A regional electricity utility is about to tender for small camera drones for its line crews, and I want us in it. They need a 10-inch FPV quadcopter, flown by radio from the live picture, to look at damaged lines and carry a pilot line or a sensor across a gap. Plan on 1,200 a year. The rated load is 2.5 kg, acting under the middle of the aircraft. The carrying gear is a separate contract, so don't design it. With nothing on it, it should hover for 28 minutes.

Ready to fly, it should weigh no more than 2.0 kg with its pack, and stand in a van drawer 620 mm square and 180 mm high with propellers and antenna on. On a fresh pack any one corner can pull 40 N for a moment when it catches a gust, and the frame has to take that. The pilots want to set the camera anywhere from level to 30 degrees up. They keep their own gear: analogue goggles on 5.8 GHz, 915 MHz radios, and 22.2 V packs with standard XT60 plugs, which must go straight in. Flying is outdoors, in dry weather. Crews must be able to change a motor or an arm beside the van with hand tools and no soldering.

Price counts for a lot in the scoring, so aim at the lower middle of the market. We have the usual small-workshop machines: lathes, mills, routers, a laser, saws, presses and printers. Outside we can call on moulders, casters, extruders, platers, heat treaters, sheet and composite stockists, board houses and the hobby-electronics trade.

---

**What the air and the drawer ask for**

I allow the full 2.0 kg for the aircraft. With 2.5 kg on it, that is 4.5 kg, or 44 N: 11 N a rotor in a hover. The frame's worst case is different: 40 N at one corner. The drawer sets the plan size and, less obviously, decides where the pack goes.

**How far apart the rotors stand**

Four 254 mm propellers on a true X need the least structure. The drawer would allow 366 mm between neighbouring shafts, which makes each arm 259 mm long. I use 297 mm, a 420 mm diagonal. That leaves 43 mm between discs, and the swept square is 551 mm. The shorter arm matters: 40 N acting 161 mm beyond the root gives 6.4 N m, where the long arm would give 8.4 N m.

**Pack above, load below**

A twelve-cell pack, 45 x 130 x 73 mm, holds 186 Wh. Slung underneath, it would take the load's place and need legs longer than 73 mm. With the antenna already standing about 152 mm high, that breaks the 180 mm limit. So it lies on the top plate, on a 3 mm rubber pad that clears the screw heads, under two straps. The aircraft stands on its bottom screw heads, without legs.

**Arms that come off singly**

A frame routed in one piece has fewer screws, but one broken arm scraps it and brings every board out. I clamp four separate arms, 7 mm thick, between two 3 mm plates. One arm shape, turned over, serves all corners, so the utility stocks one spare. Two M3 screws pass through each root. A slot, open toward the centre, lets the arm slide off the board-stack screw while the boards stay in.

The arm is 16 mm wide near the motor and 20.8 mm at the root. There the stress is 6,440 N mm / 168 mm³ = 38 MPa at 40 N, and 16 MPa at the 17 N that a rotor gives when all four pull together. A 5 mm slot under the lead guard takes 5 g out of each arm. Beside its inner end the stress at 40 N is 5,320 N mm / 121 mm³ = 44 MPa.

**Laminate: the price decision**

Carbon sheet is about six times as stiff as phenolic laminate and, along its fibres, at least three times as strong. Phenolic is far cheaper, insulates under open boards and routes cleanly. With price weighing so much, I choose phenolic for the top plate and the transmitter shelf. For the arms and the two plates that clamp them, the saving would cost too much strength: against phenolic's lasting strength of about 50 MPa, the arm's 44 MPa is a thin margin before holes and corners are counted. Those six parts are carbon, good for about 150 MPa, and are cut with their fibres along the arms. Where arms and plates meet is still the design's main risk, so the 40 N check keeps its test.

Carbon conducts, and its edges can wear through a lead. A 0.1 mm film covers most of what the heat spreader and the capacitors' foam leave bare under the speed controller, and another lies under the battery leads on the bottom plate. Strips along the board's edges and under the end of its tongue stay bare, 3.9 mm below it, so no loose strand may be left under the supply joints. Where those leads rise, 1 mm from the upper clamping plate, a 0.6 mm PVC edging lines its notch.

Routing suits 1,200 sets a year: no tooling, and flat parts whose inside corners a small cutter can follow. Carbon is routed under water, because its dust conducts and harms the lungs.

**Turning a 10-inch propeller without gears**

Laden hover asks roughly 0.19 N m a rotor: 104 W of ideal power at 60% rotor efficiency, at about 8,700 rpm. At 17 N it is about 0.29 N m. A direct-drive outrunner with a 31 x 15 mm stator should give 0.3 N m lasting and 0.62 N m peak, so a gearbox would only add wear. At 900 rpm per volt it runs to 19,980 rpm unloaded on 22.2 V.

The stator and magnets are bought. Base and bell cap are turned and milled from 7075, the magnet ring is turned from mild steel, and the shaft is hardened stainless 420, ground. Two 5 x 11 x 5 mm bearings sit against a step in the base. Lift pulls the lower one up against that step, so the press fit carries no thrust. The bell lifts out once one screw, reached through the arm, is removed.

The propellers are moulded in PA6-GF30, in two hands, 2,400 of each a year. The blades have a flat underside and 0.7 mm edge lands for the mould to part on. The hub is cored from below, and its bore is reamed to 5.05 mm to centre on the shaft's plain shank.

**Ninety amps on a small board**

Hovering takes about 17 A empty and 45 to 59 A laden, by estimate. One four-channel speed controller sits at the centre, with the flight controller above it on silicone grommets. The speed controller lies outside the rotors' wash, so two soft pads and a 2 mm aluminium plate spread heat from its underside. The carbon deck below conducts poorly through its thickness, so the board's temperature in a laden hover is to be tested. Four capacitors on a rear tongue carry 4 x 4.3 = 17 A of ripple.

The flight controller is to hold the total to 60 A lasting and 90 A for ten seconds. There is no main fuse, because one that blew would stop the rotors in flight. Pulling the plug isolates everything.

**Leads, camera and tail**

Each motor's three 2.4 mm leads run along the arm in an open PVC clip to a plug over the root. A closed tube would trap that plug. Battery leads are 12 AWG and pass under the transmitter shelf.

The 19 mm camera hangs between two milled cheeks. Two screws are its pivot; two more run in curved slots that stop it level and at 35 degrees. Wave washers keep it from slipping.

The tail mount is printed in PA12, since its sloping socket face, antenna seat and clips would need a complicated mould. Crush ribs grip two turned posts, and the posts, not the print, set the gap between the plates. The radio dipole snaps into open lugs.

**Building and mending it**

Motors are built and balanced first, and the carbon plates get their films and edging. Then come arms between plates, guards, motors, tail, heat plate and speed controller. The battery leads come up through the controller's tongue and are soldered in the open. Flight controller, transmitter, camera, top plate and pack follow; propellers go on last, before power.

A motor leaves by its propeller nut, four screws and a plug. For an arm, the motor's plug is parted, the two root screws come out and the stack screw is eased. A rear arm must also be swung a few degrees as it slides out, because its ear would otherwise catch the nearest post of the transmitter shelf.

**Check against the brief**

- Load of 2.5 kg: to be tested. At the current limit four rotors should give 56 to 68 N, 1.3 to 1.5 times the laden weight. With no legs, the load must be slung or the aircraft started from a stand.
- Hover of 28 minutes: to be tested, and it may fall short. At 2.0 kg and an estimated 386 W it uses 180 of 186 Wh, which leaves almost no reserve. If it does fall short, a propeller that draws less power must be found, since 13 g to spare won't carry a larger pack.
- Mass: to be tested. The drawn parts come to 1,907 g, and I reckon 80 g for leads, board parts and solder: 1,987 g against 2,000 g. Without the slots in the arms it would be 2,006 g. It may still come out too heavy; weigh the first one, and if it is over, cut windows in the top plate before release.
- Drawer: met, 551 mm square and about 152 mm high.
- 40 N at one corner: to be tested. I estimate that phenolic plates would begin to crack somewhere between 30 and 44 N. Carbon, at least three times as strong, moves that to 90 to 132 N. A break in flight drops the aircraft and its load, so before the tender a carbon frame must be loaded to failure.
- Camera: met, 0 to 35 degrees, set with a key.
- Goggles and radios: goggles met, with 5.8 GHz analogue video. The receiver shares the radios' 915 MHz, but must also speak their protocol; the utility has to be asked which, and the receiver specified to match.
- Standard XT60 packs: met for the plug. Plus is at the square end on both halves, as on standard packs; at the chamfered end, such a pack would feed the boards backwards. Each socket is checked with a meter before any pack is plugged in. Mass, hover and the 90 A are reckoned for the drawn pack; the size, weight and current rating of the utility's own are still to be asked for.
- Field repair: met, with no soldering. Spare motors are supplied with their plugs on.
- Dry weather: met. The boards lie open, so rain is excluded.
- 1,200 a year: not shown. Only the propellers need moulds, but the machine hours for 4,800 motors and 1,200 printed tail mounts must be worked out.
- Price: not costed. The carbon arms and clamping plates raise it. Parts and labour must be added up and set against the lower middle of the market before the tender.

Two further points stay open. The ten-second 90 A limit exceeds the XT60's 60 A rating, so its temperature needs checking. Before release, the length of each burst, and the rest before the next, must be set from that test to keep the plug within its maker's temperature limit; shorter bursts leave less lift for gusts. During the rest, 60 A lifts only about 0.97 to 1.2 times the laden weight, since lift follows power to the two-thirds; whether the loaded aircraft then holds its height must be tested too, and if it sinks, the propeller or motor must be changed for more lift per ampere. The current limits live in firmware that is still to be written.

design.py (build123d, millimetres) builds the pieces and their assembly, and ends with product, the parts list, where each made piece names the folder of its shop programs. Its other words: bodies: what moves as one, the first standing still; joins: how the copies of a body hold; joints: a tree, each at 0 in the pose drawn; stops: copies that meet at the end of a range; cables: drawn only; order: each copy with the way it comes from, and how far; show: about six seconds of the product at work; yearly: how many are made in a year; spec: the ratings, loads, sizes and flows of such a product; drives: what moves each axis; tools: tool points with their payload; balances: it walks, flies, swims or balances; tolerances: datums, sizes and fits that matter, by piece. Part 1 of 2:

FILE: design.py
"""10-inch FPV quadcopter. +y is the nose, +x the right side; it stands on the screw heads under its bottom plate."""
import math
from functools import cache

from build123d import *


DIAGONAL = 420
REACH = DIAGONAL / 2
PLATE_T, ARM_T, SHELF_T = 3, 7, 2
BUTTON_H = 1.65  # head of an ISO 7380 M3 screw
DECK_GAP = 33
Z_BOTTOM = BUTTON_H
Z_ARM = Z_BOTTOM + PLATE_T
Z_CLAMP = Z_ARM + ARM_T
Z_DECK = Z_CLAMP + PLATE_T
Z_TOP = Z_ARM + DECK_GAP
Z_ROOF = Z_TOP + PLATE_T
M3_HOLE, NUT_HOLE = 3.2, 4.2
NUT_D, NUT_SHANK, NUT_BITE = 5.56, 1.5, 0.08  # broaching nut; its teeth, 4.68 over the tips, cut their own grooves and are drawn plain
STACK = 30.5  # standard board pattern, M3
STANDOFF_AT = (12.5, 47.5)
ARM_SCREW_AT = (23, 25)
POST_AT = (12, -107.5)
CHEEK_X, CHEEK_TOP_Y, CHEEK_FOOT_Y = 14.25, 90, 93
SHELF_Y, SHELF_SIZE, SHELF_POST = -77, 38, 10
Z_SHELF = Z_ARM + SHELF_POST
WAIST, EAR_R, NOTCH_Y = 23, 6.5, 42
CLAMP_END = 40  # along the arm
TOP_W, TOP_NOSE, TOP_TAIL = 36, 94.5, -111.5
GROOVE_W, GROOVE_DEEP, GROOVE_PITCH = 4.5, 1, 10
GROOVE_RUNS = [(-96, -55), (55, 81)]

# ---- Arm: x runs out from the aircraft's centre, +y is the flank side
ARM_HALF, ARM_ROOT_HALF, PAD_HALF = 8, 12.8, 12.5
ARM_NECK, PAD_START, PAD_END, ARM_TIP = 192, 199, 217, 238
ARM_BUTT, ARM_HEEL = 0.1, 17  # the roots butt against each other round an open centre
ARM_CHAMFER, SHAFT_HOLE = 0.5, 7
ARM_SLOT = (88, 5)  # lightens the arm under the lead guard, whose floor closes it
GUARD_FROM, GUARD_L, GUARD_W, GUARD_H, GUARD_WALL = 71, 100, 10.6, 4.6, 0.7
GUARD_SLIT = 2  # one side springs up from the floor, and the leads slip under it with their plug on
FILM_T, DECK_FILM, LEAD_FILM, EDGING_T = 0.1, (30, 33.5), (20, 40), 0.6  # keep the carbon from the boards and the battery leads

# ---- Standoffs
STANDOFF_D, STANDOFF_WAIST, STANDOFF_END, STANDOFF_TAPER = 6, 4.8, 4.5, 2
STANDOFF_L = Z_TOP - Z_DECK
POST_D, TAP_DEEP, EDGE = 5, 8.5, 0.3

# ---- Motor 3115, 900 KV, 12 slots and 14 poles; heights from the arm
MOTOR_PCD, FOOT_T, FOOT_CORE, LOBE_D, LOBE_BLEND = 19, 5, 17, 6.4, 2.2  # the M3 x 12 screws end flush with the foot
BEARING_BORE, BEARING_D, BEARING_W = 5, 11, 5  # 685
BALL_D, BALL_PCD = 1.6, 7.8  # the row of balls is drawn as one ring
BEARING_SEAT = BEARING_D - 0.01  # a light press, fit M6; each bearing is pressed in by its outer ring
JOURNAL_D = BEARING_BORE - 0.01  # slides in both inner rings with 2 to 15 microns of play, so the bell lifts off by hand
TUBE_D, SHOULDER_D, STEP_D = 13, 15, 9.6  # bearing tube
STATOR_D, STATOR_H, Z_STATOR, SLOTS = 31, 15, 8, 12
Z_TUBE = Z_STATOR + STATOR_H
Z_LOWER_BEARING, Z_UPPER_BEARING = 3, Z_TUBE - BEARING_W
YOKE_D, TOOTH_W, TOOTH_TIP, SLOT_GAP, COIL_END = 17, 2.8, 0.9, 1.6, 2  # the teeth stay under 1.8 T
POLES, AIR_GAP, MAGNET_ARC, GLUE = 14, 0.25, 18, 0.02
BELL_D, RING_H, Z_RING = 37, 18, 6.5
RING_WALL = 1.5  # keeps the iron behind the magnets under 1.7 T
RING_BORE = BELL_D - 2 * RING_WALL
Z_RIM = Z_RING + RING_H
Z_CAP_UNDER, Z_CAP_TOP, Z_SEAT = 25.6, 27.7, 29.5
BOSS_D, Z_BOSS, KNURL_L = 9, 24, 2.5  # the cap's hub; the foot of the shaft's seat is knurled against the lock nut's drag
COMB_W, Z_COMB = 2, Z_TUBE - 2.5  # teeth on the cap's spigot set the magnets on pitch and guide the ring
CAP_ROUND, CAP_RECESS, SEAT_D, SEAT_FLARE = 2.5, 32, 14, 0.8
SPOKES, SPOKE_W, WINDOW_IN, WINDOW_OUT, WINDOW_R = 6, 2.6, 8, 15.6, 1.6
CAP_PRESS, RING_PRESS = 0.018, 0.04  # on the diameter: cap on shaft, ring on cap
END_PLAY = 0.1  # the washer seats on the shaft, so its screw never loads the balls
Z_SHAFT_END = Z_LOWER_BEARING - END_PLAY
SHAFT_D, COLLAR_D, Z_THREAD, Z_SHAFT_TOP = 5, 6.6, 36.5, 46  # M5 x 0.8 propeller shaft
END_TAP, END_TAP_DEEP, END_DRILL_DEEP = 2.5, 6.5, 8
TIP_HOLE, TIP_HOLE_DEEP = 2, 3
LEAD_D, LEAD_PITCH = 2.4, 2.5  # 16 AWG, thin-wall silicone
LEAD_BEND, LEAD_LOOP = 3 * LEAD_D, (14.3, 17.6)  # the least radius and the centre of their loop round a grommet
BOOT_FROM, BOOT_L = 18, 12

# ---- Propeller 10 x 4.5, three blades
PROP_D, PROP_PITCH, BLADES, STEEPEST = 254, 114, 3, 21
HUB_D, HUB_H, HUB_BORE, HUB_DRAFT = 20, 10, 5.05, 0.5  # the bore is reamed, and centres on the shaft's plain shank
HUB_CORE_D, HUB_CORE_AT, HUB_SKIN = 3.8, 6.3, 2.2  # cored from below
BLADE_LAND, TIP_ROUND = 0.7, 6
BLADE = [  # radius, leading edge, trailing edge, thickness, height of the chord's middle
    (7, 6.4, -6.4, 4.6, 4.4), (15, 8.6, -8, 3.4, 4.7), (25, 10.3, -9.9, 2.7, 4.8), (37, 11.2, -10.7, 2.4, 4.75), (52, 11.2, -10.4, 2.2, 4.9),
    (70, 10.3, -8.8, 1.9, 5.2), (90, 8.7, -7, 1.6, 5.6), (110, 6.8, -5.2, 1.35, 6), (128, 5, -3.7, 1.1, 6.3)]
AEROFOIL = [(0, 0), (0.07, 0.58), (0.18, 0.9), (0.33, 1), (0.55, 0.84), (0.78, 0.47), (1, 0)]  # share of chord, share of thickness
THRUST = 40  # newtons, the most that one rotor gives on a full pack; all four together are held to 14 to 17 each by the current limit
ROTORS = [  # name, direction of the arm, sense (+ is anticlockwise from above), direction of a blade
    ("rear right", -45, -1, 36), ("front right", 45, 1, 84), ("front left", 135, -1, 99), ("rear left", 225, 1, 20.5)]

# ---- Camera and its cage; the cheek's outline is measured from the tilt axis
CAMERA_W, CAMERA_Y, CAMERA_Z, TILT, TILT_MOST = 19, 95.5, 23.5, 25, 35  # micro camera seat, 19 mm with M2
CHEEK_T, CHEEK_WEB, M2_HOLE, TILT_ARM = 5.5, 1.5, 2.2, 5.2  # TILT_ARM: from the axis to the screw in the curved slot
CAMERA_TAP, WAVE_T = 3.5, 0.5  # a wave washer, pressed nearly flat under each screw, keeps the tilt
CHEEK_IN, CHEEK_OUT = CHEEK_X - CHEEK_T / 2, CHEEK_X + CHEEK_T / 2
CHEEK_LOW, CHEEK_HIGH = Z_ARM - CAMERA_Z, Z_TOP - CAMERA_Z
CHEEK = [(-10, CHEEK_LOW, 0.5), (3.5, CHEEK_LOW, 0.8), (8.5, 0.5, 3), (-1.5, CHEEK_HIGH, 1.5), (-10, CHEEK_HIGH, 0.5), (-10, 6.5, 2), (-8, 3, 3), (-7.2, -7, 3), (-10, -11, 1.5)]
CHEEK_WINDOW = [(-7.8, -13.5, 1.3), (1.8, -13.5, 1.3), (5.4, -0.4, 1.6), (-3, 8.6, 1.3), (-7.4, 8.6, 1.3), (-4.8, 2, 4), (-4, -7, 4)]
CHEEK_SLOT = [(-6.4, -13, 1.2), (1.2, -13, 1.2), (2.3, -9, 1.2), (-4.2, -9, 1.2)]
CHEEK_PAD = [(-4.5, -8, 2), (4.5, -8, 2), (3.5, 3.5, 3), (-3.5, 3.5, 3)]  # bears on the camera

TAIL_H = DECK_GAP - 0.3  # the posts set the gap between the plates, not the print
POST_BORE, RIB_W, RIB_L, RIB_GRIP = POST_D + 0.5, 1.4, 6, 0.1  # three crush ribs at each end of each bore grip the post, the more as a printed hole comes out small
TAIL_HALF, TAIL_FRONT, TAIL_WALL, TAIL_SLOPE, TAIL_CREST, TAIL_RUN = 16, 3.8, 2.5, 50, -7, 33
LUG_AT, LUG_FLATS, LUG_W, LUG_BORE = (-31.5, 5.8), 11, 5, 7
LUG_MOUTH = 6.2  # the stiff print doesn't stretch over the dipole, which snaps in from below
WEB_TOP, WEB_T, WEB_END = -2, 2.5, 29
XT_AT, XT_SEAT, XT_SCREWS, XT_W, XT_T = 5, 2, 25, 16, 8.4  # XT60 panel socket
XT_POLE, PLUG_GRIP, XT_TIGHT, XT_BOSS = 3.6, 10, 0.03, 9
XT_CUP_D, XT_CUP_DEEP, XT_SLEEVE, PACK_LEAD_D, SUPPLY_D = 5.6, 1.5, 10, 4.4, 4.2  # 12 AWG
SMA_AT, SMA_D, SMA_PITCH, SMA_WASHER = 21.5, 6.35, 0.706, 0.4  # SMA, 1/4-36
STRAW_AT, STRAW_D, STRAW_BORE = (12.6, 17), 7.4, 4.4
DIPOLE_SPAN, DIPOLE_SQUEEZE = 134, 0.6  # its soft body is squeezed in the lugs
MAST = [(0, 0, 26), (0.3, 0.5, 56), (1.2, 4.3, 86), (2.4, 11, 115), (4.3, 23, 150)]  # stem of the video antenna, from its jack

# ---- Boards
BOARD_T, BOARD_HOLE = 1.6, 4
ESC_W, ESC_L, FC_W, FC_L, BOARD_R = 46, 44, 40, 39, 3
GROMMET_D, GROMMET_SHORT, GROMMET_LONG, NUT_H = 6, 2.4, 4.7, 1.5
Z_ESC = Z_DECK + NUT_H + GROMMET_SHORT
Z_FC = Z_ESC + BOARD_T + 2 * GROMMET_LONG
PHASE_X, PHASE_YS = 20.9, (2.9, 8.7, 14.5)
TONGUE = [(8, -55.5, 2), (8, -44.5, 2), (15, -42, 2), (15, -ESC_L / 2, 1)]  # carries the inlet out from under the flight controller
SUPPLY_AT, SUPPLY_HOLE = (4.2, -51.5), 3.4  # the pack's leads come up through it, and are soldered from above
USB_Y = -4
CAN_D, CAN_H, CAN_LEG, CAN_HOLE = 10, 13, 2.5, 1  # four polymer capacitors stand on the tongue
CAN_Y, CAN_SPREAD = -36, (9.2, 5.5)
CAN_PAD = (26, 8, 4)  # foam that props the tongue and keeps the legs off the deck
SPREADER_W, SPREADER_L, SPREADER_T, SPREADER_HOLE = 44, 43, 2, 6.4  # leads the bridges' heat into the frame
SPREADER_NOTCH, GAP_PAD_T = (6, 13), 1  # notches for the tall parts; the pads are squeezed by the low-side transistors
VTX_W, VTX_L, VTX_H, TIE_W, TIE_T, TIE_Y = 24, 38, 10, 2.5, 1, -2
VTX_PATTERN, VTX_HOLE, VTX_TAP = 20, 2.4, 4  # standard 20 mm square, M2
RX_SIZE, RX_Y = (13, 20, 4), -68
PLUG_AT, PLUG_DIP, PLUG_W, PLUG_T, PLUG_BODY, PLUG_COVER = (48.5, -3, 21), 14, 12, 5.4, 6, 6  # MR30 pair over each arm root

# ---- Pack, 6S2P of upright 21700 cells, and its straps
PAD_W, PAD_L, PAD_T, PAD_R = 32, 84, 3, 4  # keeps the pack off the screw heads
PACK_W, PACK_L, PACK_H, PACK_Y, PACK_R, PACK_EDGE = 45, 130, 73, 0, 11, 4
PACK_OVAL = (15, 26)
DIMPLE_R, DIMPLE_DEEP, DIMPLE_LEAN = 10, 4, 10  # the wrap is shrunk in between the cells' heads
CELL_D, CELL_H, CELL_PITCH, LINK_W, LINK_T, WRAP_T = 21.2, 70, 21.3, 12, 0.3, 0.3
Z_PACK = Z_ROOF + PAD_T
STRAP_W, STRAP_T, STRAP_YS = 25, 1.5, (-29.5, 31.8)
LOOP_WIRE, LOOP_ZS = 3, (59, 76)
LOOP_X = PACK_W / 2 + STRAP_T + LOOP_WIRE / 2 + 0.04

UP = (Align.CENTER, Align.CENTER, Align.MIN)
DOWN = (Align.CENTER, Align.CENTER, Align.MAX)
HALF_ROOT = math.sqrt(0.5)


# ================================================================ sketches
def outline(corners):
    """A flat face through corners (x, y, radius)."""
    with BuildSketch(mode=Mode.PRIVATE) as face:
        points = [c[:2] for c in corners]
        area = sum(a[0] * b[1] - a[1] * b[0] for a, b in zip(points, points[1:] + points[:1]))
        Polygon(*(points if area > 0 else points[::-1]), align=None)
        for x, y, radius in corners:
            if radius:
                fillet(face.vertices().sort_by_distance((x, y, 0))[0], radius)
    return face.sketch


def both_sides(corners):
    return corners + [(-x, y, r) for x, y, r in corners[::-1]]


def beside(corners, distance):
    """The corners of a line that runs so far to the left of the given one."""
    points = [Vector(x, y) for x, y, _ in corners]
    heads = [(b - a).normalized() for a, b in zip(points, points[1:])]
    shifted = []
    for point, before, after, (_, _, radius) in zip(points, heads[:1] + heads, heads + heads[-1:], corners):
        mitre = point + Vector(0, 0, 1).cross(before + after) * (distance / (1 + before.dot(after)))
        shifted.append((mitre.X, mitre.Y, radius and radius - math.copysign(distance, before.cross(after).Z)))
    return shifted


def both_ends(corners):
    return [(x, -y, r) for x, y, r in corners[::-1]] + corners


def four(x, y):
    return [(x, -y), (x, y), (-x, y), (-x, -y)]


def on_arm(x, y):
    """A place in a quarter of the plan, as (along, across) the arm. The same sum leads back."""
    return (x + y) * HALF_ROOT, (x - y) * HALF_ROOT


def turned(profile):
    """The half section (radius, z) of a round piece, to revolve about z."""
    return Plane.XZ * outline([(*p, 0)[:3] for p in profile])


def slope_plane(down=0, out=0):
    """The tail's sloping face, so far down the slope and out of it."""
    a = math.radians(TAIL_SLOPE)
    normal, fall = Vector(0, -math.sin(a), math.cos(a)), Vector(0, -math.cos(a), -math.sin(a))
    return Plane(Vector(0, TAIL_CREST, TAIL_H) + fall * down + normal * out, x_dir=(1, 0, 0), z_dir=normal)


STACK_HOLES = four(STACK / 2, STACK / 2)
NUT_HOLES = STACK_HOLES + four(*ARM_SCREW_AT)
SUPPLY_HOLES = [(side * SUPPLY_AT[0], SUPPLY_AT[1]) for side in (-1, 1)]
CANS = [(x * CAN_SPREAD[0], CAN_Y + y * CAN_SPREAD[1]) for x, y in ((0, 1), (-1, 0), (1, 0), (0, -1))]
SHELF_HOLES = [(x, y + SHELF_Y) for x, y in STACK_HOLES]
POST_HOLES = [(side * POST_AT[0], POST_AT[1]) for side in (1, -1)]
BOTTOM_HOLES = NUT_HOLES + four(*STANDOFF_AT) + SHELF_HOLES + POST_HOLES + [(side * CHEEK_X, CHEEK_FOOT_Y) for side in (1, -1)]
TOP_HOLES = four(*STANDOFF_AT) + POST_HOLES + [(side * CHEEK_X, CHEEK_TOP_Y) for side in (1, -1)]
VTX_HOLES = four(VTX_PATTERN / 2, VTX_PATTERN / 2)
MOTOR_HOLES = four(MOTOR_PCD / 2 * HALF_ROOT, MOTOR_PCD / 2 * HALF_ROOT)
ARM_HOLES = [on_arm(*STANDOFF_AT), on_arm(*ARM_SCREW_AT)] + [(REACH + x, y) for x, y in MOTOR_HOLES]
WAIST_END = WAIST - ARM_HALF / HALF_ROOT  # where the arm's flank leaves the waist
EAR_OUT = on_arm(*STANDOFF_AT)[0] + EAR_R
EAR_TOP, EAR_IN = STANDOFF_AT[1] + EAR_R, STANDOFF_AT[0] - EAR_R


# ================================================================ frame
def arm_outline():
    root = [(EAR_OUT / HALF_ROOT - EAR_TOP, EAR_TOP, EAR_R - 0.1), (EAR_IN, EAR_TOP, EAR_R - 0.1), (EAR_IN, NOTCH_Y, 2), (ARM_BUTT, NOTCH_Y, 1),
            (ARM_BUTT, ARM_HEEL, 1), (ARM_HEEL, ARM_BUTT, 1), (WAIST, ARM_BUTT, 1), (WAIST, WAIST_END, 4)]
    blade = [(ARM_NECK, ARM_HALF, 4), (PAD_START, PAD_HALF, 3), (ARM_TIP, PAD_HALF, 1.5), (ARM_TIP - 5.5, -0.5, 1.2), (ARM_TIP - 10.5, -0.5, 2),
             (PAD_END, -PAD_HALF, 3), (PAD_START, -PAD_HALF, 3), (ARM_NECK, -ARM_HALF, 4), (EAR_OUT, -ARM_ROOT_HALF, 7)]
    with BuildSketch(mode=Mode.PRIVATE) as plan:
        add(outline([(*on_arm(x, y), r) for x, y, r in root] + blade))
        with Locations((on_arm(STACK / 2, STACK / 2)[0] - 10, 0)):
            SlotCenterToCenter(20, M3_HOLE + 0.2, mode=Mode.SUBTRACT)  # the arm slides off the stack screw
        fillet(plan.vertices().filter_by(lambda v: v.X < ARM_HEEL and abs(v.Y) < 2), 1)
    return plan.sketch


@cache
def make_arm():
    with BuildPart() as arm:
        extrude(arm_outline(), amount=ARM_T)
        chamfer(arm.edges().group_by(Axis.Z)[0] + arm.edges().group_by(Axis.Z)[-1], ARM_CHAMFER)
        with Locations(*ARM_HOLES):
            Hole(M3_HOLE / 2)
        with Locations((REACH, 0)):
            Hole(SHAFT_HOLE / 2)
        with BuildSketch(), Locations((GUARD_FROM + GUARD_L / 2, 0)):
            SlotOverall(*ARM_SLOT)
        extrude(amount=ARM_T, mode=Mode.SUBTRACT)
    return arm.part


def bottom_outline():
    shoulder = [(WAIST, WAIST_END, 4), (*on_arm(CLAMP_END - 1, ARM_HALF), 2), (20, on_arm(CLAMP_END - 1, ARM_HALF)[1] + 13.2, 5)]
    nose = [(20, 62, 4), (17.5, 66, 4), (17.5, 82, 4), (18.5, 85, 4), (18.5, 101.5, 3.5), (11, 101.5, 3), (7, 99, 5)]
    tail = [(12, -118, 3), (17.5, -114, 3), (17.5, -99, 3), (20, -96, 3), (20, -88, 3), (18, -85, 3), (18, -69, 3), (20, -66, 3)]
    return outline(both_sides(tail + both_ends(shoulder) + nose))


def bottom_windows():
    nose = [[(3, 62, 1.6), (11.5, 62, 1.6), (11.5, 78, 1.6)], [(0, 66, 1.6), (9, 84, 1.6), (0, 95, 1.6), (-9, 84, 1.6)]]
    tail = [[(3, -96, 1.6), (9, -90, 1.6), (9, -64, 1.6), (3, -58, 1.6)]]
    return [outline(c) for c in nose + tail] + [outline([(-x, y, r) for x, y, r in c]) for c in nose[:1] + tail]


@cache
def make_bottom_plate():
    with BuildPart() as plate:
        extrude(bottom_outline(), amount=PLATE_T)
        for window in bottom_windows():
            extrude(window, amount=PLATE_T, mode=Mode.SUBTRACT)
        with Locations(*BOTTOM_HOLES):
            Hole(M3_HOLE / 2)
    return plate.part


def clamp_outline():
    ear_x = STANDOFF_AT[0] + EAR_R
    quarter = [(WAIST, WAIST_END, 4), (*on_arm(CLAMP_END, ARM_HALF), 2), (ear_x, CLAMP_END / HALF_ROOT - ear_x, 6),
               (ear_x, EAR_TOP, EAR_R - 0.1), (EAR_IN, EAR_TOP, EAR_R - 0.1), (EAR_IN, NOTCH_Y, 2)]
    return outline(both_sides(both_ends(quarter)))


@cache
def make_clamp_plate():
    with BuildPart() as plate:
        extrude(clamp_outline(), amount=PLATE_T)
        with Locations(*NUT_HOLES):
            Hole(NUT_HOLE / 2)
        with Locations(*four(*STANDOFF_AT)):
            Hole(M3_HOLE / 2)
    return plate.part


@cache
def make_lead_edging():
    """It lines the clamp plate's rear notch, where the battery leads rise."""
    notch = both_sides([(STANDOFF_AT[0], -EAR_TOP, 0), (EAR_IN, -EAR_TOP, EAR_R - 0.1), (EAR_IN, -NOTCH_Y, 2)])
    with BuildPart() as edging:
        extrude(outline(notch + beside(notch, EDGING_T)[::-1]), amount=PLATE_T)
    return edging.part


def top_outline():
    half = TOP_W / 2
    return outline(both_sides([(half - 3, TOP_TAIL, 2), (half, TOP_TAIL + 3, 2), (half, TOP_NOSE, 3), (10.5, TOP_NOSE, 2.5), (7, TOP_NOSE - 6, 3)]))


def top_grooves():
    """Three grooves at each end; the outer ones are cut on the slant toward the middle one's point."""
    half, grooves = GROOVE_W / 2, []
    for start, end in GROOVE_RUNS:
        grooves.append(outline([(0, start, 1.1), (half, start + 3, 1.1), (half, end - 3, 1.1), (0, end, 1.1), (-half, end - 3, 1.1), (-half, start + 3, 1.1)]))
        for side in (1, -1):
            inner, outer = side * (GROOVE_PITCH - half), side * (GROOVE_PITCH + half)
            grooves.append(outline([(inner, start - 1, 1.1), (outer, start + 4, 1.1), (outer, end - 4, 1.1), (inner, end + 1, 1.1)]))
    return grooves


@cache
def make_top_plate():
    with BuildPart() as plate:
        extrude(top_outline(), amount=PLATE_T)
        for groove in top_grooves():
            extrude(Plane.XY.offset(PLATE_T) * groove, amount=-GROOVE_DEEP, mode=Mode.SUBTRACT)
        with Locations(*TOP_HOLES):
            Hole(M3_HOLE / 2)
    return plate.part


def shelf_outline():
    return outline([(x, y, 3.5) for x, y in four(SHELF_SIZE / 2, SHELF_SIZE / 2)])


def shelf_slots():
    return [outline([(side * (VTX_W + TIE_T) / 2 + x, TIE_Y + y, 1.1) for x, y in four(1.25, 2.25)]) for side in (1, -1)]


@cache
def make_shelf():
    with BuildPart() as shelf:
        extrude(shelf_outline(), amount=SHELF_T)
        for slot in shelf_slots():
            extrude(slot, amount=SHELF_T, mode=Mode.SUBTRACT)
        with Locations(*STACK_HOLES):
            Hole(M3_HOLE / 2)
        with Locations(*VTX_HOLES):
            Hole(VTX_HOLE / 2)
    return shelf.part


def standoff_profile():
    r, waist = STANDOFF_D / 2, STANDOFF_WAIST / 2
    foot = [(r - EDGE, 0), (r, EDGE), (r, STANDOFF_END), (waist, STANDOFF_END + STANDOFF_TAPER)]
    return foot + [(x, STANDOFF_L - z) for x, z in foot[::-1]]


def post_profile():
    r = POST_D / 2
    return [(r - EDGE, 0), (r, EDGE), (r, DECK_GAP - EDGE), (r - EDGE, DECK_GAP)]


def tapped_pillar(profile):
    """A round pillar with a blind M3 hole in each end."""
    length, core = profile[-1][1], 1.25
    hole = [(0, TAP_DEEP + 1.5 + 0.75), (core, TAP_DEEP + 1.5), (core, TAP_DEEP), (1.5, TAP_DEEP), (1.5, 0)]
    with BuildPart() as pillar:
        revolve(turned(hole + profile + [(r, length - z) for r, z in hole[::-1]]), Axis.Z)
    return pillar.part


@cache
def make_standoff():
    return tapped_pillar(standoff_profile())


@cache
def make_tail_post():
    return tapped_pillar(post_profile())  # inside the tail mount


def guard_section():
    """An open clip: the floor is stuck to the arm, and the far side hangs free."""
    half, wall = GUARD_W / 2, GUARD_WALL
    inner, lip = half - wall, half - wall - GUARD_SLIT
    return outline([(lip, 0, 0.3), (-half, 0, 0.3), (-half, GUARD_H, 2), (half, GUARD_H, 2), (half, wall, 0.3), (inner, wall, 0.3),
                    (inner, GUARD_H - wall, 2 - wall), (-inner, GUARD_H - wall, 2 - wall), (-inner, wall, 0.3), (lip, wall, 0.3)])


@cache
def make_lead_guard():
    with BuildPart() as guard:
        extrude(Plane.YZ * guard_section(), amount=GUARD_L)
    return guard.part


@cache
def make_battery_pad():
    with BuildPart() as pad:
        with BuildSketch():
            RectangleRounded(PAD_W, PAD_L, PAD_R)
        extrude(amount=PAD_T)
    return pad.part


CHEEK_TAPS = [(CHEEK_TOP_Y - CAMERA_Y, CHEEK_HIGH, -1), (CHEEK_FOOT_Y - CAMERA_Y, CHEEK_LOW, 1)]  # y, z and way of each M3 hole
CHEEK_TAP_DEEP = 8
TILT_SCREW_AT = (-TILT_ARM * math.sin(math.radians(TILT_MOST / 2)), -TILT_ARM * math.cos(math.radians(TILT_MOST / 2)))  # y and z in the camera


def tilt_slot():
    """Its ends stop the camera level and at full tilt."""
    span = TILT_MOST - math.degrees((M2_HOLE - 2) / TILT_ARM)
    with BuildSketch(mode=Mode.PRIVATE) as slot:
        with BuildLine(mode=Mode.PRIVATE):
            middle = CenterArc((0, 0), TILT_ARM, -90 - span / 2, span)
        SlotArc(middle, M2_HOLE)
    return slot.sketch


@cache
def make_right_cheek():
    with BuildPart() as cheek:
        extrude(Plane.YZ.offset(CHEEK_IN) * outline(CHEEK), amount=CHEEK_T)
        extrude(Plane.YZ.offset(CHEEK_IN + CHEEK_WEB) * outline(CHEEK_WINDOW), amount=CHEEK_T, mode=Mode.SUBTRACT)
        extrude(Plane.YZ.offset(CHEEK_IN) * outline(CHEEK_SLOT), amount=CHEEK_WEB, mode=Mode.SUBTRACT)
        extrude(Plane.YZ.offset(CAMERA_W / 2) * outline(CHEEK_PAD), amount=CHEEK_IN - CAMERA_W / 2)
        extrude(Plane.YZ * tilt_slot(), amount=CHEEK_OUT, mode=Mode.SUBTRACT)
        with Locations(Plane.YZ.offset(CHEEK_OUT)):
            Hole(M2_HOLE / 2)
        for y, z, way in CHEEK_TAPS:
            with Locations((CHEEK_X, y, z)):
                Cylinder(1.5, CHEEK_TAP_DEEP, align=UP if way > 0 else DOWN, mode=Mode.SUBTRACT)
    return cheek.part


@cache
def make_left_cheek():
    with BuildPart() as cheek:
        add(make_right_cheek())
        mirror(about=Plane.YZ, mode=Mode.REPLACE)
    return cheek.part


def xt60_section(width, thick):
    """The keyed outline of an XT60: two corners of the minus end, at +x, are cut off."""
    x, y, cut = width / 2, thick / 2, thick * 0.3
    return outline([(-x, -y, 0.5), (-x, y, 0.5), (x - cut, y, 0.5), (x, y - cut, 0.5), (x, cut - y, 0.5), (x - cut, -y, 0.5)])


@cache
def make_tail_mount():
    inner, toe = TAIL_HALF - TAIL_WALL, slope_plane(TAIL_RUN).origin
    side = [(TAIL_FRONT, 0, 0), (TAIL_FRONT, TAIL_H, 0), (TAIL_CREST, TAIL_H, 0), (toe.Y, toe.Z, 0), (LUG_AT[0] + 2, 0.3, 0), (LUG_AT[0] + 4, 0, 0)]
    with BuildPart() as mount:
        extrude(Plane.YZ * outline(side), amount=TAIL_HALF, both=True)
        chamfer([e for e in mount.edges() if abs(e.length - TAIL_RUN) < 0.01], 0.8)
        with BuildSketch():  # thicker feet round the posts
            add(outline(both_sides([(TAIL_HALF - 1, -15, 0), (TAIL_HALF + 1.5, -12.5, 0), (TAIL_HALF + 1.5, TAIL_FRONT, 0)])))
        extrude(amount=11)
        with BuildSketch():  # open to the front between the sleeves, and to the rear between the walls
            add(outline(both_sides([(inner, -45, 0), (inner, -TAIL_FRONT, 0), (POST_AT[0] - TAIL_FRONT, -TAIL_FRONT, 0), (POST_AT[0] - TAIL_FRONT, 5, 0)])))
        extrude(amount=DECK_GAP, mode=Mode.SUBTRACT)
        with Locations(slope_plane((XT_AT + WEB_END) / 2, WEB_TOP)):
            Box(2 * inner + 1, WEB_END - XT_AT, WEB_T, align=DOWN)
        with Locations(slope_plane(XT_AT + 0.3, XT_SEAT)):
            Box(2 * TAIL_HALF, XT_T + 4, XT_BOSS, align=DOWN)
        extrude(slope_plane(XT_AT, XT_SEAT) * xt60_section(XT_W + 0.5, XT_T + 0.5), amount=-14, mode=Mode.SUBTRACT)
        with Locations(slope_plane(XT_AT, XT_SEAT)), GridLocations(XT_SCREWS, 0, 2, 1):
            Hole(0.85, XT_BOSS - 0.7)
        with Locations(slope_plane(SMA_AT, WEB_TOP)):
            Hole(SMA_D / 2 + 0.15, WEB_T + 0.5)
        with Locations(slope_plane(WEB_END - 2, WEB_TOP)), GridLocations(14, 0, 2, 1):
            Box(2.5, 2, 2 * WEB_T + 1, mode=Mode.SUBTRACT)  # eyes for a tie round the coaxial leads
        with Locations(slope_plane(STRAW_AT[1], 2.5)), GridLocations(2 * STRAW_AT[0], 0, 2, 1):
            Cylinder(STRAW_D / 2, 8, align=DOWN)  # sockets for spare antenna tubes
            Hole(STRAW_BORE / 2, 6.5)
        for x in (TAIL_HALF + 1 - LUG_W, -TAIL_HALF - 1):
            with BuildSketch(Plane.YZ.offset(x)), Locations(LUG_AT):
                RegularPolygon(LUG_FLATS / 2, 8, major_radius=False, rotation=22.5)
            extrude(amount=LUG_W)
        with Locations(Plane.YZ), Locations(LUG_AT):
            Hole(LUG_BORE / 2)
        with BuildSketch(Plane.YZ), Locations(LUG_AT):
            add(outline(both_sides([(LUG_MOUTH / 2 + 1, -LUG_FLATS / 2 - 1, 0), (LUG_MOUTH / 2, -2.2, 0), (LUG_MOUTH / 2, 0, 0)])))
        extrude(amount=TAIL_HALF + 2, both=True, mode=Mode.SUBTRACT)
        with GridLocations(2 * POST_AT[0], 0, 2, 1):
            Hole(POST_BORE / 2)
            with Locations((0, 0, 1 + RIB_L / 2), (0, 0, TAIL_H - 1 - RIB_L / 2)), PolarLocations(POST_D / 2 + 0.1, 3, 90):
                Box(0.8, RIB_W, RIB_L)
            Hole((POST_D - RIB_GRIP) / 2)
    return mount.part


# ================================================================ motor
def foot_outline():
    half, core = LOBE_D / 2, FOOT_CORE / 2
    root, end = math.sqrt(core ** 2 - half ** 2), MOTOR_PCD / 2 + half
    lobe = [(root, -half, LOBE_BLEND), (end, -half, half - 0.05), (end, half, half - 0.05), (root, half, LOBE_BLEND), ((core + 0.6) * HALF_ROOT, (core + 0.6) * HALF_ROOT, 5)]
    return outline([(*tuple(Vector(x, y).rotate(Axis.Z, angle))[:2], r) for angle in (45, 135, 225, 315) for x, y, r in lobe])


def tube_profile():
    return [(SHOULDER_D / 2, FOOT_T), (SHOULDER_D / 2, Z_STATOR), (TUBE_D / 2, Z_STATOR), (TUBE_D / 2, Z_TUBE - EDGE), (TUBE_D / 2 - EDGE, Z_TUBE)]


def tube_bore():
    seat, step, z_step = BEARING_SEAT / 2, STEP_D / 2, Z_LOWER_BEARING + BEARING_W
    return [(seat + EDGE, Z_TUBE), (seat, Z_TUBE - EDGE), (seat, Z_UPPER_BEARING), (step, Z_UPPER_BEARING), (step, z_step), (seat, z_step), (seat, EDGE), (seat + EDGE, 0)]


@cache
def make_motor_base():
    with BuildPart() as base:
        extrude(foot_outline(), amount=FOOT_T)
        revolve(turned([(0, FOOT_T), *tube_profile(), (0, Z_TUBE)]), Axis.Z)
        revolve(turned([(0, Z_TUBE), *tube_bore(), (0, 0)]), Axis.Z, mode=Mode.SUBTRACT)
        with Locations(*MOTOR_HOLES):
            Cylinder(1.5, FOOT_T, align=UP, mode=Mode.SUBTRACT)
    return base.part


def cap_windows():
    with BuildSketch(mode=Mode.PRIVATE) as windows:
        Circle(WINDOW_OUT)
        Circle(WINDOW_IN, mode=Mode.SUBTRACT)
        with PolarLocations(WINDOW_OUT / 2 + 1, SPOKES):
            Rectangle(WINDOW_OUT, SPOKE_W, mode=Mode.SUBTRACT)
        fillet(windows.vertices(), WINDOW_R)
    return windows.sketch


def magnet_notch():
    """The room between two teeth of the comb, whose flanks are parallel."""
    half = math.pi / POLES
    apex, end = COMB_W / 2 / math.sin(half), BELL_D / 2 + 5
    return outline([(apex, 0, 0), (end, (apex - end) * math.tan(half), 0), (end, (end - apex) * math.tan(half), 0)])


@cache
def make_bell_cap():
    bore, spigot, rim = SHAFT_D / 2, (RING_BORE + RING_PRESS) / 2, BELL_D / 2
    section = [(bore, Z_BOSS + EDGE), (bore + EDGE, Z_BOSS), (BOSS_D / 2, Z_BOSS), (BOSS_D / 2, Z_CAP_UNDER), (CAP_RECESS / 2, Z_CAP_UNDER), (CAP_RECESS / 2, Z_COMB),
               (spigot - EDGE, Z_COMB), (spigot, Z_COMB + EDGE), (spigot, Z_RIM), (rim, Z_RIM), (rim, Z_CAP_TOP, CAP_ROUND), (SEAT_D / 2 + SEAT_FLARE, Z_CAP_TOP), (SEAT_D / 2, Z_SEAT), (bore, Z_SEAT)]
    with BuildPart() as cap:
        revolve(turned(section), Axis.Z)
        extrude(cap_windows(), amount=Z_SEAT, mode=Mode.SUBTRACT)
        with BuildSketch(), PolarLocations(0, POLES):
            add(magnet_notch())
        extrude(amount=Z_TUBE, mode=Mode.SUBTRACT)
    return cap.part


@cache
def make_rotor_ring():
    inner, outer = RING_BORE / 2, BELL_D / 2
    with BuildPart() as ring:
        revolve(turned([(inner, Z_RING), (outer - EDGE, Z_RING), (outer, Z_RING + EDGE), (outer, Z_RIM), (inner + EDGE, Z_RIM), (inner, Z_RIM - EDGE)]), Axis.Z)
    return ring.part


def shaft_profile():
    journal, seat, collar, stud = JOURNAL_D / 2, (SHAFT_D + CAP_PRESS) / 2, COLLAR_D / 2, SHAFT_D / 2
    return [(journal - EDGE, Z_SHAFT_END), (journal, Z_SHAFT_END + EDGE), (journal, Z_TUBE), (collar, Z_TUBE), (collar, Z_BOSS), (seat, Z_BOSS),
            (seat, Z_SEAT - 0.5), (stud, Z_SEAT - 0.2), (stud, Z_SHAFT_TOP - 0.5), (stud - 0.5, Z_SHAFT_TOP)]


@cache
def make_motor_shaft():
    z, core = Z_SHAFT_END, 1.025
    end_hole = [(0, z + END_DRILL_DEEP + 0.6), (core, z + END_DRILL_DEEP), (core, z + END_TAP_DEEP), (END_TAP / 2, z + END_TAP_DEEP), (END_TAP / 2, z)]
    tip_hole = [(TIP_HOLE / 2, Z_SHAFT_TOP), (TIP_HOLE / 2, Z_SHAFT_TOP - TIP_HOLE_DEEP), (0, Z_SHAFT_TOP - TIP_HOLE_DEEP - 0.6)]
    with BuildPart() as shaft:
        revolve(turned(end_hole + shaft_profile() + tip_hole), Axis.Z)
    return shaft.part


@cache
def make_stator():
    with BuildPart() as stator:
        with BuildSketch(Plane.XY.offset(Z_STATOR)):
            Circle(STATOR_D / 2)
            Circle(STATOR_D / 2 - TOOTH_TIP, mode=Mode.SUBTRACT)
            with PolarLocations(STATOR_D / 2, SLOTS, 180 / SLOTS):
                Rectangle(4, SLOT_GAP, mode=Mode.SUBTRACT)
            with PolarLocations(STATOR_D / 4, SLOTS):
                Rectangle(STATOR_D / 2 - TOOTH_TIP, TOOTH_W)
            Circle(YOKE_D / 2)
            Circle(TUBE_D / 2 + GLUE, mode=Mode.SUBTRACT)
        extrude(amount=STATOR_H)
    return stator.part


@cache
def make_windings():
    with BuildPart() as coil:
        for radius, width in ((YOKE_D / 2 + 0.1, 4.3), (STATOR_D / 2 - 1.4, 6.9)):
            with BuildSketch(Plane.YZ.offset(radius)), Locations((0, Z_STATOR + STATOR_H / 2)):
                RectangleRounded(width, STATOR_H + 2 * COIL_END, 1.9)
        loft()
        with Locations((0, 0, Z_STATOR)):
            Box(2 * STATOR_D, TOOTH_W, STATOR_H, align=UP, mode=Mode.SUBTRACT)
    with BuildPart() as windings:
        with PolarLocations(0, SLOTS):
            add(coil.part)
        with BuildSketch(Plane.XY.offset(Z_STATOR - COIL_END + 0.4)):  # the wire that crosses from coil to coil
            Circle(YOKE_D / 2 + 0.8)
            Circle(SHOULDER_D / 2 + 0.3, mode=Mode.SUBTRACT)
        extrude(amount=1.2)
    return windings.part


@cache
def make_magnet():
    inner, outer = STATOR_D / 2 + AIR_GAP, RING_BORE / 2 - GLUE
    with BuildPart() as magnet:
        revolve(turned([(inner, Z_STATOR), (outer, Z_STATOR), (outer, Z_TUBE), (inner, Z_TUBE)]), Axis.Z, MAGNET_ARC)
    return magnet.part


@cache
def make_inner_ring():
    with BuildPart() as ring:
        add(sleeve(6.9, BEARING_BORE, BEARING_W))
        with Locations((0, 0, BEARING_W / 2)):
            Torus(BALL_PCD / 2, BALL_D / 2 + 0.02, mode=Mode.SUBTRACT)  # the raceway
    return ring.part


@cache
def make_outer_ring():
    r, w = BEARING_D / 2, BEARING_W
    with BuildPart() as ring:
        revolve(turned([(3.5, 0.3), (4.7, 0.3), (4.7, 0), (r, 0), (r, w), (4.7, w), (4.7, w - 0.3), (3.5, w - 0.3)]), Axis.Z)
        with Locations((0, 0, w / 2)):
            Torus(BALL_PCD / 2, BALL_D / 2)
    return ring.part


@cache
def make_lead_boot():
    with BuildPart() as boot:
        with BuildSketch(Plane.YZ), Locations((0, LEAD_D / 2 + GUARD_WALL)):
            RectangleRounded(3 * LEAD_PITCH + 1.2, LEAD_D + 2 * GUARD_WALL, 1.6)
            SlotOverall(3 * LEAD_PITCH, LEAD_D + 0.1, mode=Mode.SUBTRACT)
        extrude(amount=BOOT_L)
    return boot.part


# ================================================================ propeller
def blade_slope(radius):
    return min(math.tan(math.radians(STEEPEST)), PROP_PITCH / (2 * math.pi * radius))


def chord_height(row, y):
    radius, lead, trail, _, middle = row
    return middle + (y - (lead + trail) / 2) * blade_slope(radius)


def blade_section(row):
    """Flat underneath and arched above, with a land at each edge for the mould to part on."""
    radius, lead, trail, thick, _ = row
    back = [(y := lead + t * (trail - lead), chord_height(row, y) + BLADE_LAND / 2 + f * (thick - BLADE_LAND)) for t, f in AEROFOIL]
    with BuildSketch(Plane.YZ.offset(radius), mode=Mode.PRIVATE) as section:
        with BuildLine():
            Spline(*back)
            Polyline(back[-1], (trail, back[-1][1] - BLADE_LAND), (lead, back[0][1] - BLADE_LAND), back[0])
        make_face()
    return section.sketch


@cache
def make_propeller_ccw():
    tip, lead = PROP_D / 2 - 0.05, BLADE[-1][1] + 1.2
    with BuildPart() as blade:
        loft([blade_section(row) for row in BLADE])
        with BuildSketch():  # the leading edge sweeps round into the tip
            with Locations((tip - TIP_ROUND, lead - TIP_ROUND - 6)):
                Rectangle(12, 14, align=Align.MIN)
                Rectangle(TIP_ROUND, 6, align=Align.MIN, mode=Mode.SUBTRACT)
            with Locations((tip - TIP_ROUND, lead - TIP_ROUND)):
                Circle(TIP_ROUND, mode=Mode.SUBTRACT)
        extrude(amount=2 * HUB_H, mode=Mode.SUBTRACT)
    lean = math.tan(math.radians(HUB_DRAFT))
    with BuildPart() as propeller:
        Cone(HUB_D / 2, HUB_D / 2 - lean * HUB_H, HUB_H, align=UP)
        with PolarLocations(0, BLADES):
            add(blade.part)
        Hole(HUB_BORE / 2)
        with PolarLocations(HUB_CORE_AT, 2 * BLADES, 90 / BLADES):  # a spoke runs from the bore into each blade
            Cone(HUB_CORE_D / 2, HUB_CORE_D / 2 - 2 * lean * HUB_H, HUB_H - HUB_SKIN, align=UP, mode=Mode.SUBTRACT)
    return propeller.part


@cache
def make_propeller_cw():
    with BuildPart() as propeller:
        add(make_propeller_ccw())
        mirror(about=Plane.XZ, mode=Mode.REPLACE)
    return propeller.part


# ================================================================ boards
def esc_outline():
    return outline(both_sides(TONGUE + [(ESC_W / 2, end * ESC_L / 2, BOARD_R) for end in (-1, 1)]))


def fc_outline():
    return outline([(x, y, BOARD_R) for x, y in four(FC_W / 2, FC_L / 2)])


@cache
def make_speed_controller():
    with BuildPart() as board:
        extrude(esc_outline(), amount=BOARD_T)
        with Locations(*STACK_HOLES):
            Hole(BOARD_HOLE / 2)
        with Locations(*SUPPLY_HOLES):
            Hole(SUPPLY_HOLE / 2)
        with Locations(*CANS), GridLocations(2 * CAN_LEG, 0, 2, 1):
            Hole(CAN_HOLE / 2)
    return board.part


@cache
def make_flight_controller():
    with BuildPart() as board:
        extrude(fc_outline(), amount=BOARD_T)
        with Locations(*STACK_HOLES):
            Hole(BOARD_HOLE / 2)
    return board.part


def spreader_outline():
    x, y = SPREADER_NOTCH
    return outline(both_sides(both_ends([(SPREADER_W / 2, SPREADER_L / 2, BOARD_R), (x, SPREADER_L / 2, 1), (x, y, 1)])))


@cache
def make_heat_spreader():
    with BuildPart() as plate:
        extrude(spreader_outline(), amount=SPREADER_T)
        with Locations(*STACK_HOLES):
            Hole(SPREADER_HOLE / 2)
    return plate.part


@cache
def make_thermal_pad():
    """It lies under the six low-side transistors of one half of the board."""
    inner, corner, x, y = SPREADER_NOTCH[0], (STACK - SPREADER_HOLE) / 2, SPREADER_W / 2, SPREADER_L / 2
    half = [(x, corner, 0.5), (corner, corner, 1), (corner, y, 0.5), (inner, y, 1)]
    with BuildPart() as pad:
        extrude(outline(both_ends(half)), amount=GAP_PAD_T)
    return pad.part


@cache
def make_deck_film():
    """It covers most of the carbon that the heat spreader leaves bare under one half of the board."""
    x, y, end = SPREADER_NOTCH[0] - 0.5, SPREADER_NOTCH[1] + 0.5, SPREADER_L / 2 + 0.5
    with BuildPart() as film:
        extrude(outline(both_sides([(DECK_FILM[0] / 2, DECK_FILM[1], 1), (DECK_FILM[0] / 2, end, 1), (x, end, 0), (x, y, 1)])), amount=FILM_T)
    return film.part


@cache
def make_grommet():
    """The board lies on z = 0, and the long end is up."""
    r, neck, top = GROMMET_D / 2, BOARD_HOLE / 2, BOARD_T + GROMMET_LONG
    with BuildPart() as grommet:
        revolve(turned([(1.5, -GROMMET_SHORT), (r, -GROMMET_SHORT, 0.5), (r, 0), (neck, 0), (neck, BOARD_T), (r, BOARD_T), (r, top, 0.5), (1.5, top)]), Axis.Z)
    return grommet.part


@cache
def make_capacitor():
    """It stands on the board, with its plus leg toward -x."""
    with BuildPart() as can:
        Cylinder(CAN_D / 2, CAN_H, align=UP)
        fillet(can.edges().filter_by(GeomType.CIRCLE), 0.5)
        with GridLocations(2 * CAN_LEG, 0, 2, 1):
            Cylinder(0.3, BOARD_T + 1, align=DOWN)
    return can.part


# ================================================================ camera and radios
@cache
def make_camera():
    """It looks along +y; the tilt axis is x."""
    with BuildPart() as camera:
        with BuildSketch(Plane.XZ.offset(8)):
            RectangleRounded(CAMERA_W, CAMERA_W, 2)
        extrude(amount=-11)
        with BuildSketch(Plane.XZ.offset(-3)):
            RectangleRounded(CAMERA_W, CAMERA_W, 2)
        with BuildSketch(Plane.XZ.offset(-7.5)):
            RectangleRounded(13.4, 13.4, 6)
        loft()
        with Locations(Plane.YZ.offset(CAMERA_W / 2), Plane.YZ.offset(-CAMERA_W / 2)), Locations((0, 0), TILT_SCREW_AT):
            Cylinder(1, 2 * CAMERA_TAP, mode=Mode.SUBTRACT)
    return camera.part


@cache
def make_camera_plug():
    with BuildPart() as plug:
        with Locations(Plane.XZ.offset(8)), Locations((0, 5.5)):
            Box(10, 4, 3, align=UP)
    return plug.part

@cache
def make_lens():
    with BuildPart() as lens:
        revolve(outline([(0, 7.5, 0), (6.6, 7.5, 0), (6.6, 9.5, 0), (5.9, 9.5, 0), (5.9, 12.5, 0), (7.2, 12.5, 0.4), (7.2, 17.5, 0.5), (5.8, 17.5, 0), (5.3, 16.6, 0), (0, 17.3, 0)]), Axis.Y)
        for y in (13.3, 14.5, 15.7):  # grip rings
            revolve(outline([(6.8, y, 0), (7.5, y, 0), (7.5, y + 0.5, 0), (6.8, y + 0.5, 0)]), Axis.Y, mode=Mode.SUBTRACT)
    return lens.part


@cache
def make_transmitter():
    with BuildPart() as case:
        with BuildSketch():
            RectangleRounded(VTX_W, VTX_L, 1.5)
        extrude(amount=VTX_H)
        with Locations((0, 0, VTX_H)):
            with GridLocations(0, 2.6, 1, 12):
                Box(VTX_W - 5, 1.4, 2.5, align=DOWN, mode=Mode.SUBTRACT)  # fins
            with Locations((0, 7)):
                Cylinder(8.5, 3, align=DOWN, mode=Mode.SUBTRACT)  # the fan's well
                Cylinder(3.5, 3, align=DOWN)
                with Locations((0, 0, -1.8)), PolarLocations(5.6, 7):
                    Box(4.8, 2.6, 0.5, rotation=(35, 0, 0))
            with GridLocations(VTX_W - 4, VTX_L - 4, 2, 2):  # the lid's screws, sunk in its corners
                Box(4, 4, 2, align=DOWN, mode=Mode.SUBTRACT)
                with Locations((0, 0, -2)):
                    Cylinder(1.4, 1.2, align=UP)
        with BuildSketch(Plane.XY.offset(VTX_H / 2)):  # the seam of lid and base
            Rectangle(VTX_W + 2, VTX_L + 2)
            RectangleRounded(VTX_W - 0.6, VTX_L - 0.6, 1.2, mode=Mode.SUBTRACT)
        extrude(amount=0.4, mode=Mode.SUBTRACT)
        with Locations(*VTX_HOLES):
            Cylinder(1, VTX_TAP, align=UP, mode=Mode.SUBTRACT)
    return case.part


@cache
def make_cable_tie():
    low = -SHELF_T - TIE_T
    with BuildPart() as tie:
        with BuildSketch(Plane.XZ):
            add(outline(both_sides([(VTX_W / 2 + TIE_T, low, 1.2), (VTX_W / 2 + TIE_T, VTX_H + TIE_T, 1.2)])))
            add(outline(both_sides([(VTX_W / 2, -SHELF_T, 0), (VTX_W / 2, VTX_H, 0)])), mode=Mode.SUBTRACT)
        extrude(amount=TIE_W / 2, both=True)
        with Locations((6, 0, VTX_H)):
            Box(4.5, 4.5, 3.5, align=UP)
    return tie.part


@cache
def make_receiver():
    with BuildPart() as receiver:
        Box(*RX_SIZE, align=DOWN)
        fillet(receiver.edges().filter_by(Axis.Y), 1.2)
    return receiver.part


@cache
def make_dipole():
    end, seat = DIPOLE_SPAN / 2, (LUG_BORE + DIPOLE_SQUEEZE) / 2
    half = [(0, LUG_BORE / 2 - 0.1, 0), (3.5, LUG_BORE / 2 - 0.1, 0), (4.2, 2.7, 0), (TAIL_HALF - LUG_W, 2.7, 0), (TAIL_HALF + 1 - LUG_W, seat, 0), (TAIL_HALF + 1, seat, 0),
            (TAIL_HALF + 1.5, 2.5, 0), (TAIL_HALF + 5, 2.2, 0.6), (TAIL_HALF + 5, 0.9, 0), (end - 16, 0.9, 0), (end - 15, 1.5, 0), (end, 1.5, 1.2), (end, 0, 0)]
    with BuildPart() as dipole:
        revolve(outline(both_sides(half[1:])), Axis.X)
    return dipole.part


@cache
def make_antenna_jack():
    """Its flange bears on z = 0 from below."""
    with BuildPart() as jack:
        Cylinder(SMA_D / 2, 10, align=UP)
        with BuildSketch():
            RegularPolygon(4, 6, major_radius=False)
        extrude(amount=-2)
        Cylinder(1.8, 6, align=DOWN)
    return jack.part


@cache
def make_jack_nut():
    return hexagon(8, 2, SMA_D)


@cache
def make_antenna_plug():
    with BuildPart() as plug:
        with BuildSketch():
            Circle(5.8)
            with PolarLocations(6.9, 6):
                Circle(2.1, mode=Mode.SUBTRACT)  # flutes for the fingers
        extrude(amount=9.5)
        Cylinder(SMA_D / 2, 5, align=UP, mode=Mode.SUBTRACT)
    return plug.part


@cache
def make_antenna_ferrule():
    return hexagon(7, 3, 0)


@cache
def make_antenna_stem():
    with BuildPart() as stem:
        with BuildLine():
            Spline(*MAST, tangents=((0, 0, 1), mast_end().z_dir))
        with BuildSketch(Plane.XY.offset(MAST[0][2])):
            Circle(2)
        sweep()
        with Locations((0, 0, MAST[0][2])):
            Cone(3, 2.5, MAST[0][2] - 13, align=DOWN)
    return stem.part


def mast_end():
    return Plane(MAST[-1], z_dir=(0.08, 0.4, 0.91))


@cache
def make_antenna_cap():
    with BuildPart() as cap:
        seam = [(8.8, 4.3), (8.5, 4.5), (8.8, 4.7)]
        revolve(turned([(0, 0), (2.8, 0), (3.2, 2), (8.8, 2, 1.5), *seam, (8.8, 15, 1.5), (6.3, 15), (6.3, 14.7), (0, 14.7)]), Axis.Z)
    return cap.part


# ================================================================ plugs
@cache
def make_battery_socket():
    """Its flange bears on z = 0."""
    with BuildPart() as socket:
        with BuildSketch():
            RectangleRounded(XT_SCREWS + 6.5, XT_T + 3, 3)
        extrude(amount=2)
        extrude(xt60_section(XT_W, XT_T), amount=-10)
        extrude(Plane.XY.offset(2) * xt60_section(XT_W - 2, XT_T - 2), amount=-7.5, mode=Mode.SUBTRACT)
        with GridLocations(XT_SCREWS, 0, 2, 1):
            Hole(1.25)
    return socket.part


@cache
def make_battery_plug():
    with BuildPart() as plug:
        extrude(xt60_section(XT_W, XT_T), amount=PLUG_GRIP)
        extrude(xt60_section(XT_W - 2 + XT_TIGHT, XT_T - 2 + XT_TIGHT), amount=-7.5)
        with Locations((0, 0, PLUG_GRIP)), GridLocations(2 * XT_POLE, 0, 2, 1):
            Hole(XT_CUP_D / 2, XT_CUP_DEEP)
        with Locations((-1, 0, PLUG_GRIP / 2)), GridLocations(0, XT_T, 1, 2):
            Box(9, 0.8, 6, mode=Mode.SUBTRACT)  # finger grips
    return plug.part


@cache
def make_balance_plug():
    with BuildPart() as plug:
        Box(4, 17.5, 7.5)
        with Locations((2, 0, 0)), GridLocations(0, 15, 1, 2):
            Box(1.6, 1, 7.5)
        with Locations((0, 0, 3.75)), GridLocations(0, 2.5, 1, 7):
            Box(2.4, 1.8, 2, mode=Mode.SUBTRACT)
    return plug.part


def plug_section(inset=0):
    return Plane.YZ * outline([(x, y, 2 - inset) for x, y in four(PLUG_W / 2 - inset, PLUG_T / 2 - inset)])


@cache
def make_motor_plug():
    with BuildPart() as plug:
        extrude(plug_section(), amount=PLUG_BODY)
        extrude(plug_section(0.8), amount=-4)
        extrude(Pos(PLUG_BODY, 0, 0) * plug_section(-0.25), amount=-1)  # a rib for the fingers
    return plug.part


@cache
def make_motor_socket():
    with BuildPart() as socket:
        extrude(plug_section(), amount=-PLUG_BODY)
        extrude(plug_section(0.8), amount=-4, mode=Mode.SUBTRACT)
        extrude(Pos(-PLUG_BODY, 0, 0) * plug_section(-0.25), amount=1)
    return socket.part


@cache
def make_plug_cover():
    with BuildPart() as cover:
        extrude(plug_section(), amount=PLUG_COVER)
        with BuildSketch(Plane.YZ):
            SlotOverall(3 * LEAD_PITCH + 1.2, LEAD_D + 0.6)
        extrude(amount=PLUG_COVER, mode=Mode.SUBTRACT)
    return cover.part


# ================================================================ pack and straps
Z_CELL = (PACK_H - CELL_H) / 2
CELLS = [(x * CELL_PITCH, y * CELL_PITCH) for y in (-2.5, -1.5, -0.5, 0.5, 1.5, 2.5) for x in (-0.5, 0.5)]


def cell_room():
    with BuildPart(mode=Mode.PRIVATE) as room:
        with BuildSketch(Plane.XY.offset(Z_CELL)):
            Rectangle(CELL_PITCH + LINK_W, 5 * CELL_PITCH + LINK_W)
            with Locations(*CELLS):
                Circle(CELL_D / 2)
        extrude(amount=CELL_H)
        with Locations((0, 0, PACK_H / 2)):
            Box(CELL_PITCH + LINK_W, 5 * CELL_PITCH + LINK_W, CELL_H + 2 * LINK_T)
    return room.part


def pack_oval():
    return Plane.XZ * Pos(0, PACK_H / 2 + 1) * Face(Wire(Edge.make_ellipse(*PACK_OVAL)))


@cache
def make_pack_wrap():
    valleys = [(side * PACK_W / 2, k * CELL_PITCH, 90 - 90 * side) for side in (1, -1) for k in range(-2, 3)] + [(0, end * (PACK_L / 2 + 2), 90 * end) for end in (1, -1)]
    with BuildPart() as wrap:
        with BuildSketch():
            RectangleRounded(PACK_W, PACK_L, PACK_R)
        extrude(amount=PACK_H)
        fillet(wrap.edges().group_by(Axis.Z)[0] + wrap.edges().group_by(Axis.Z)[-1], PACK_EDGE)
        with Locations(*[Pos(x, y, PACK_H) * Rot(0, 0, turn) * Pos(DIMPLE_R - DIMPLE_DEEP, 0, 0) * Rot(0, -DIMPLE_LEAN, 0) for x, y, turn in valleys]):
            Cylinder(DIMPLE_R, PACK_H, mode=Mode.SUBTRACT)
        add(cell_room(), mode=Mode.SUBTRACT)
        extrude(pack_oval(), amount=PACK_L, both=True, mode=Mode.SUBTRACT)  # the wrap stays open at its ends
    return wrap.part


@cache
def make_cells():
    """Six pairs in series; the links lie below and above in turn."""
    with BuildPart() as cells:
        with Locations(*[(*p, Z_CELL) for p in CELLS]):
            Cylinder(CELL_D / 2, CELL_H, align=UP)
        with Locations(*[(0, k * CELL_PITCH, Z_CELL + (CELL_H if k % 2 else -LINK_T)) for k in range(-2, 3)]):
            Box(CELL_PITCH + LINK_W, CELL_PITCH + LINK_W, LINK_T, align=UP)
        with Locations(*[(0, end * 2.5 * CELL_PITCH, Z_CELL + CELL_H) for end in (1, -1)]):
            Box(CELL_PITCH + LINK_W, LINK_W, LINK_T, align=UP)
    return cells.part


@cache
def make_end_card():
    with BuildPart() as card:
        with BuildSketch():
            RectangleRounded(PACK_W - 2 * WRAP_T, PACK_L - 2 * WRAP_T, PACK_R - WRAP_T)
        extrude(amount=PACK_H)
        extrude(pack_oval(), amount=-PACK_L, mode=Mode.INTERSECT)
        add(cell_room(), mode=Mode.SUBTRACT)
    return card.part


@cache
def make_strap():
    """Sewn round the loop's lower bar; under the top plate, over the pack, through the loop, and back on itself."""
    half, gap, layer = STRAP_T / 2, 0.02, STRAP_T + 0.05
    first, top, under = PACK_W / 2 + half + gap, Z_PACK + PACK_H + half + gap, Z_TOP - half - gap
    second, turn, bend = first + layer, LOOP_X - first, PACK_EDGE + half
    low, high, outer = LOOP_ZS[0] + turn, LOOP_ZS[1] - turn, LOOP_X + turn
    sewn_end = [(second, 45, 0), (second, 50, 6), (outer, 55.5, 6), (outer, low, turn - 0.01), (first, low, turn - 0.01)]
    round_pack = [(first, Z_PACK + 0.5, 5), (TOP_W / 2 + 1, under, 1.5), (-TOP_W / 2 - 1, under, 1.5), (-first, Z_PACK + 0.5, 5), (-first, top, bend), (0, top + 2, 80), (first, top, bend)]
    turned_back = [(first, high, turn - 0.01), (outer, high, turn - 0.01), (outer, 92, 60), (second, top + layer, bend + layer), (0, top + 2 + layer, 80),
                   (-second, top + layer, bend + layer), (-second, 92, 40), (-second - 2, 73, 0)]
    way = sewn_end + round_pack + turned_back
    with BuildPart() as strap:
        extrude(Plane.XZ * outline(beside(way, half) + beside(way[::-1], half)), amount=STRAP_W / 2, both=True)
        with Locations((second + half, 0, 46.5), (second + half, 0, 48.5), (-second - half - 1.5, 0, 78)):
            Box(0.6, STRAP_W, 0.6, mode=Mode.SUBTRACT)  # rows of stitches
    return strap.part


@cache
def make_strap_loop():
    with BuildPart() as loop:
        way = (Plane.YZ * outline([(x, y, 2) for x, y in four(STRAP_W / 2 + 2.4, (LOOP_ZS[1] - LOOP_ZS[0]) / 2)])).wire()
        with BuildSketch(Plane(way @ 0, z_dir=way % 0)):
            Circle(LOOP_WIRE / 2)
        sweep(path=way)
    return loop.part


# ================================================================ standard parts
def sleeve(outside, bore, height):
    with BuildPart() as ring:
        Cylinder(outside / 2, height, align=UP)
        Hole(bore / 2)
    return ring.part


def hexagon(flats, height, bore):
    with BuildPart() as nut:
        with BuildSketch():
            RegularPolygon(flats / 2, 6, major_radius=False)
        extrude(amount=height)
        if bore:
            Hole(bore / 2)
    return nut.part


def screw(d, length, head, key, pointed=False):
    """head: its half section from the seat outward and up to the top."""
    top = head[-1][1]
    tip = [(0.2, -length), (d / 2, 0.8 * d - length)] if pointed else [(0.38 * d, -length), (d / 2, 0.12 * d - length)]
    with BuildPart() as bolt:
        revolve(turned([(0, -length), *tip, (d / 2, 0), *head, (0, top)]), Axis.Z)
        with BuildSketch(Plane.XY.offset(top)):
            RegularPolygon(key / 2, 6, major_radius=False)
        extrude(amount=-0.62 * top, mode=Mode.SUBTRACT)
    return bolt.part
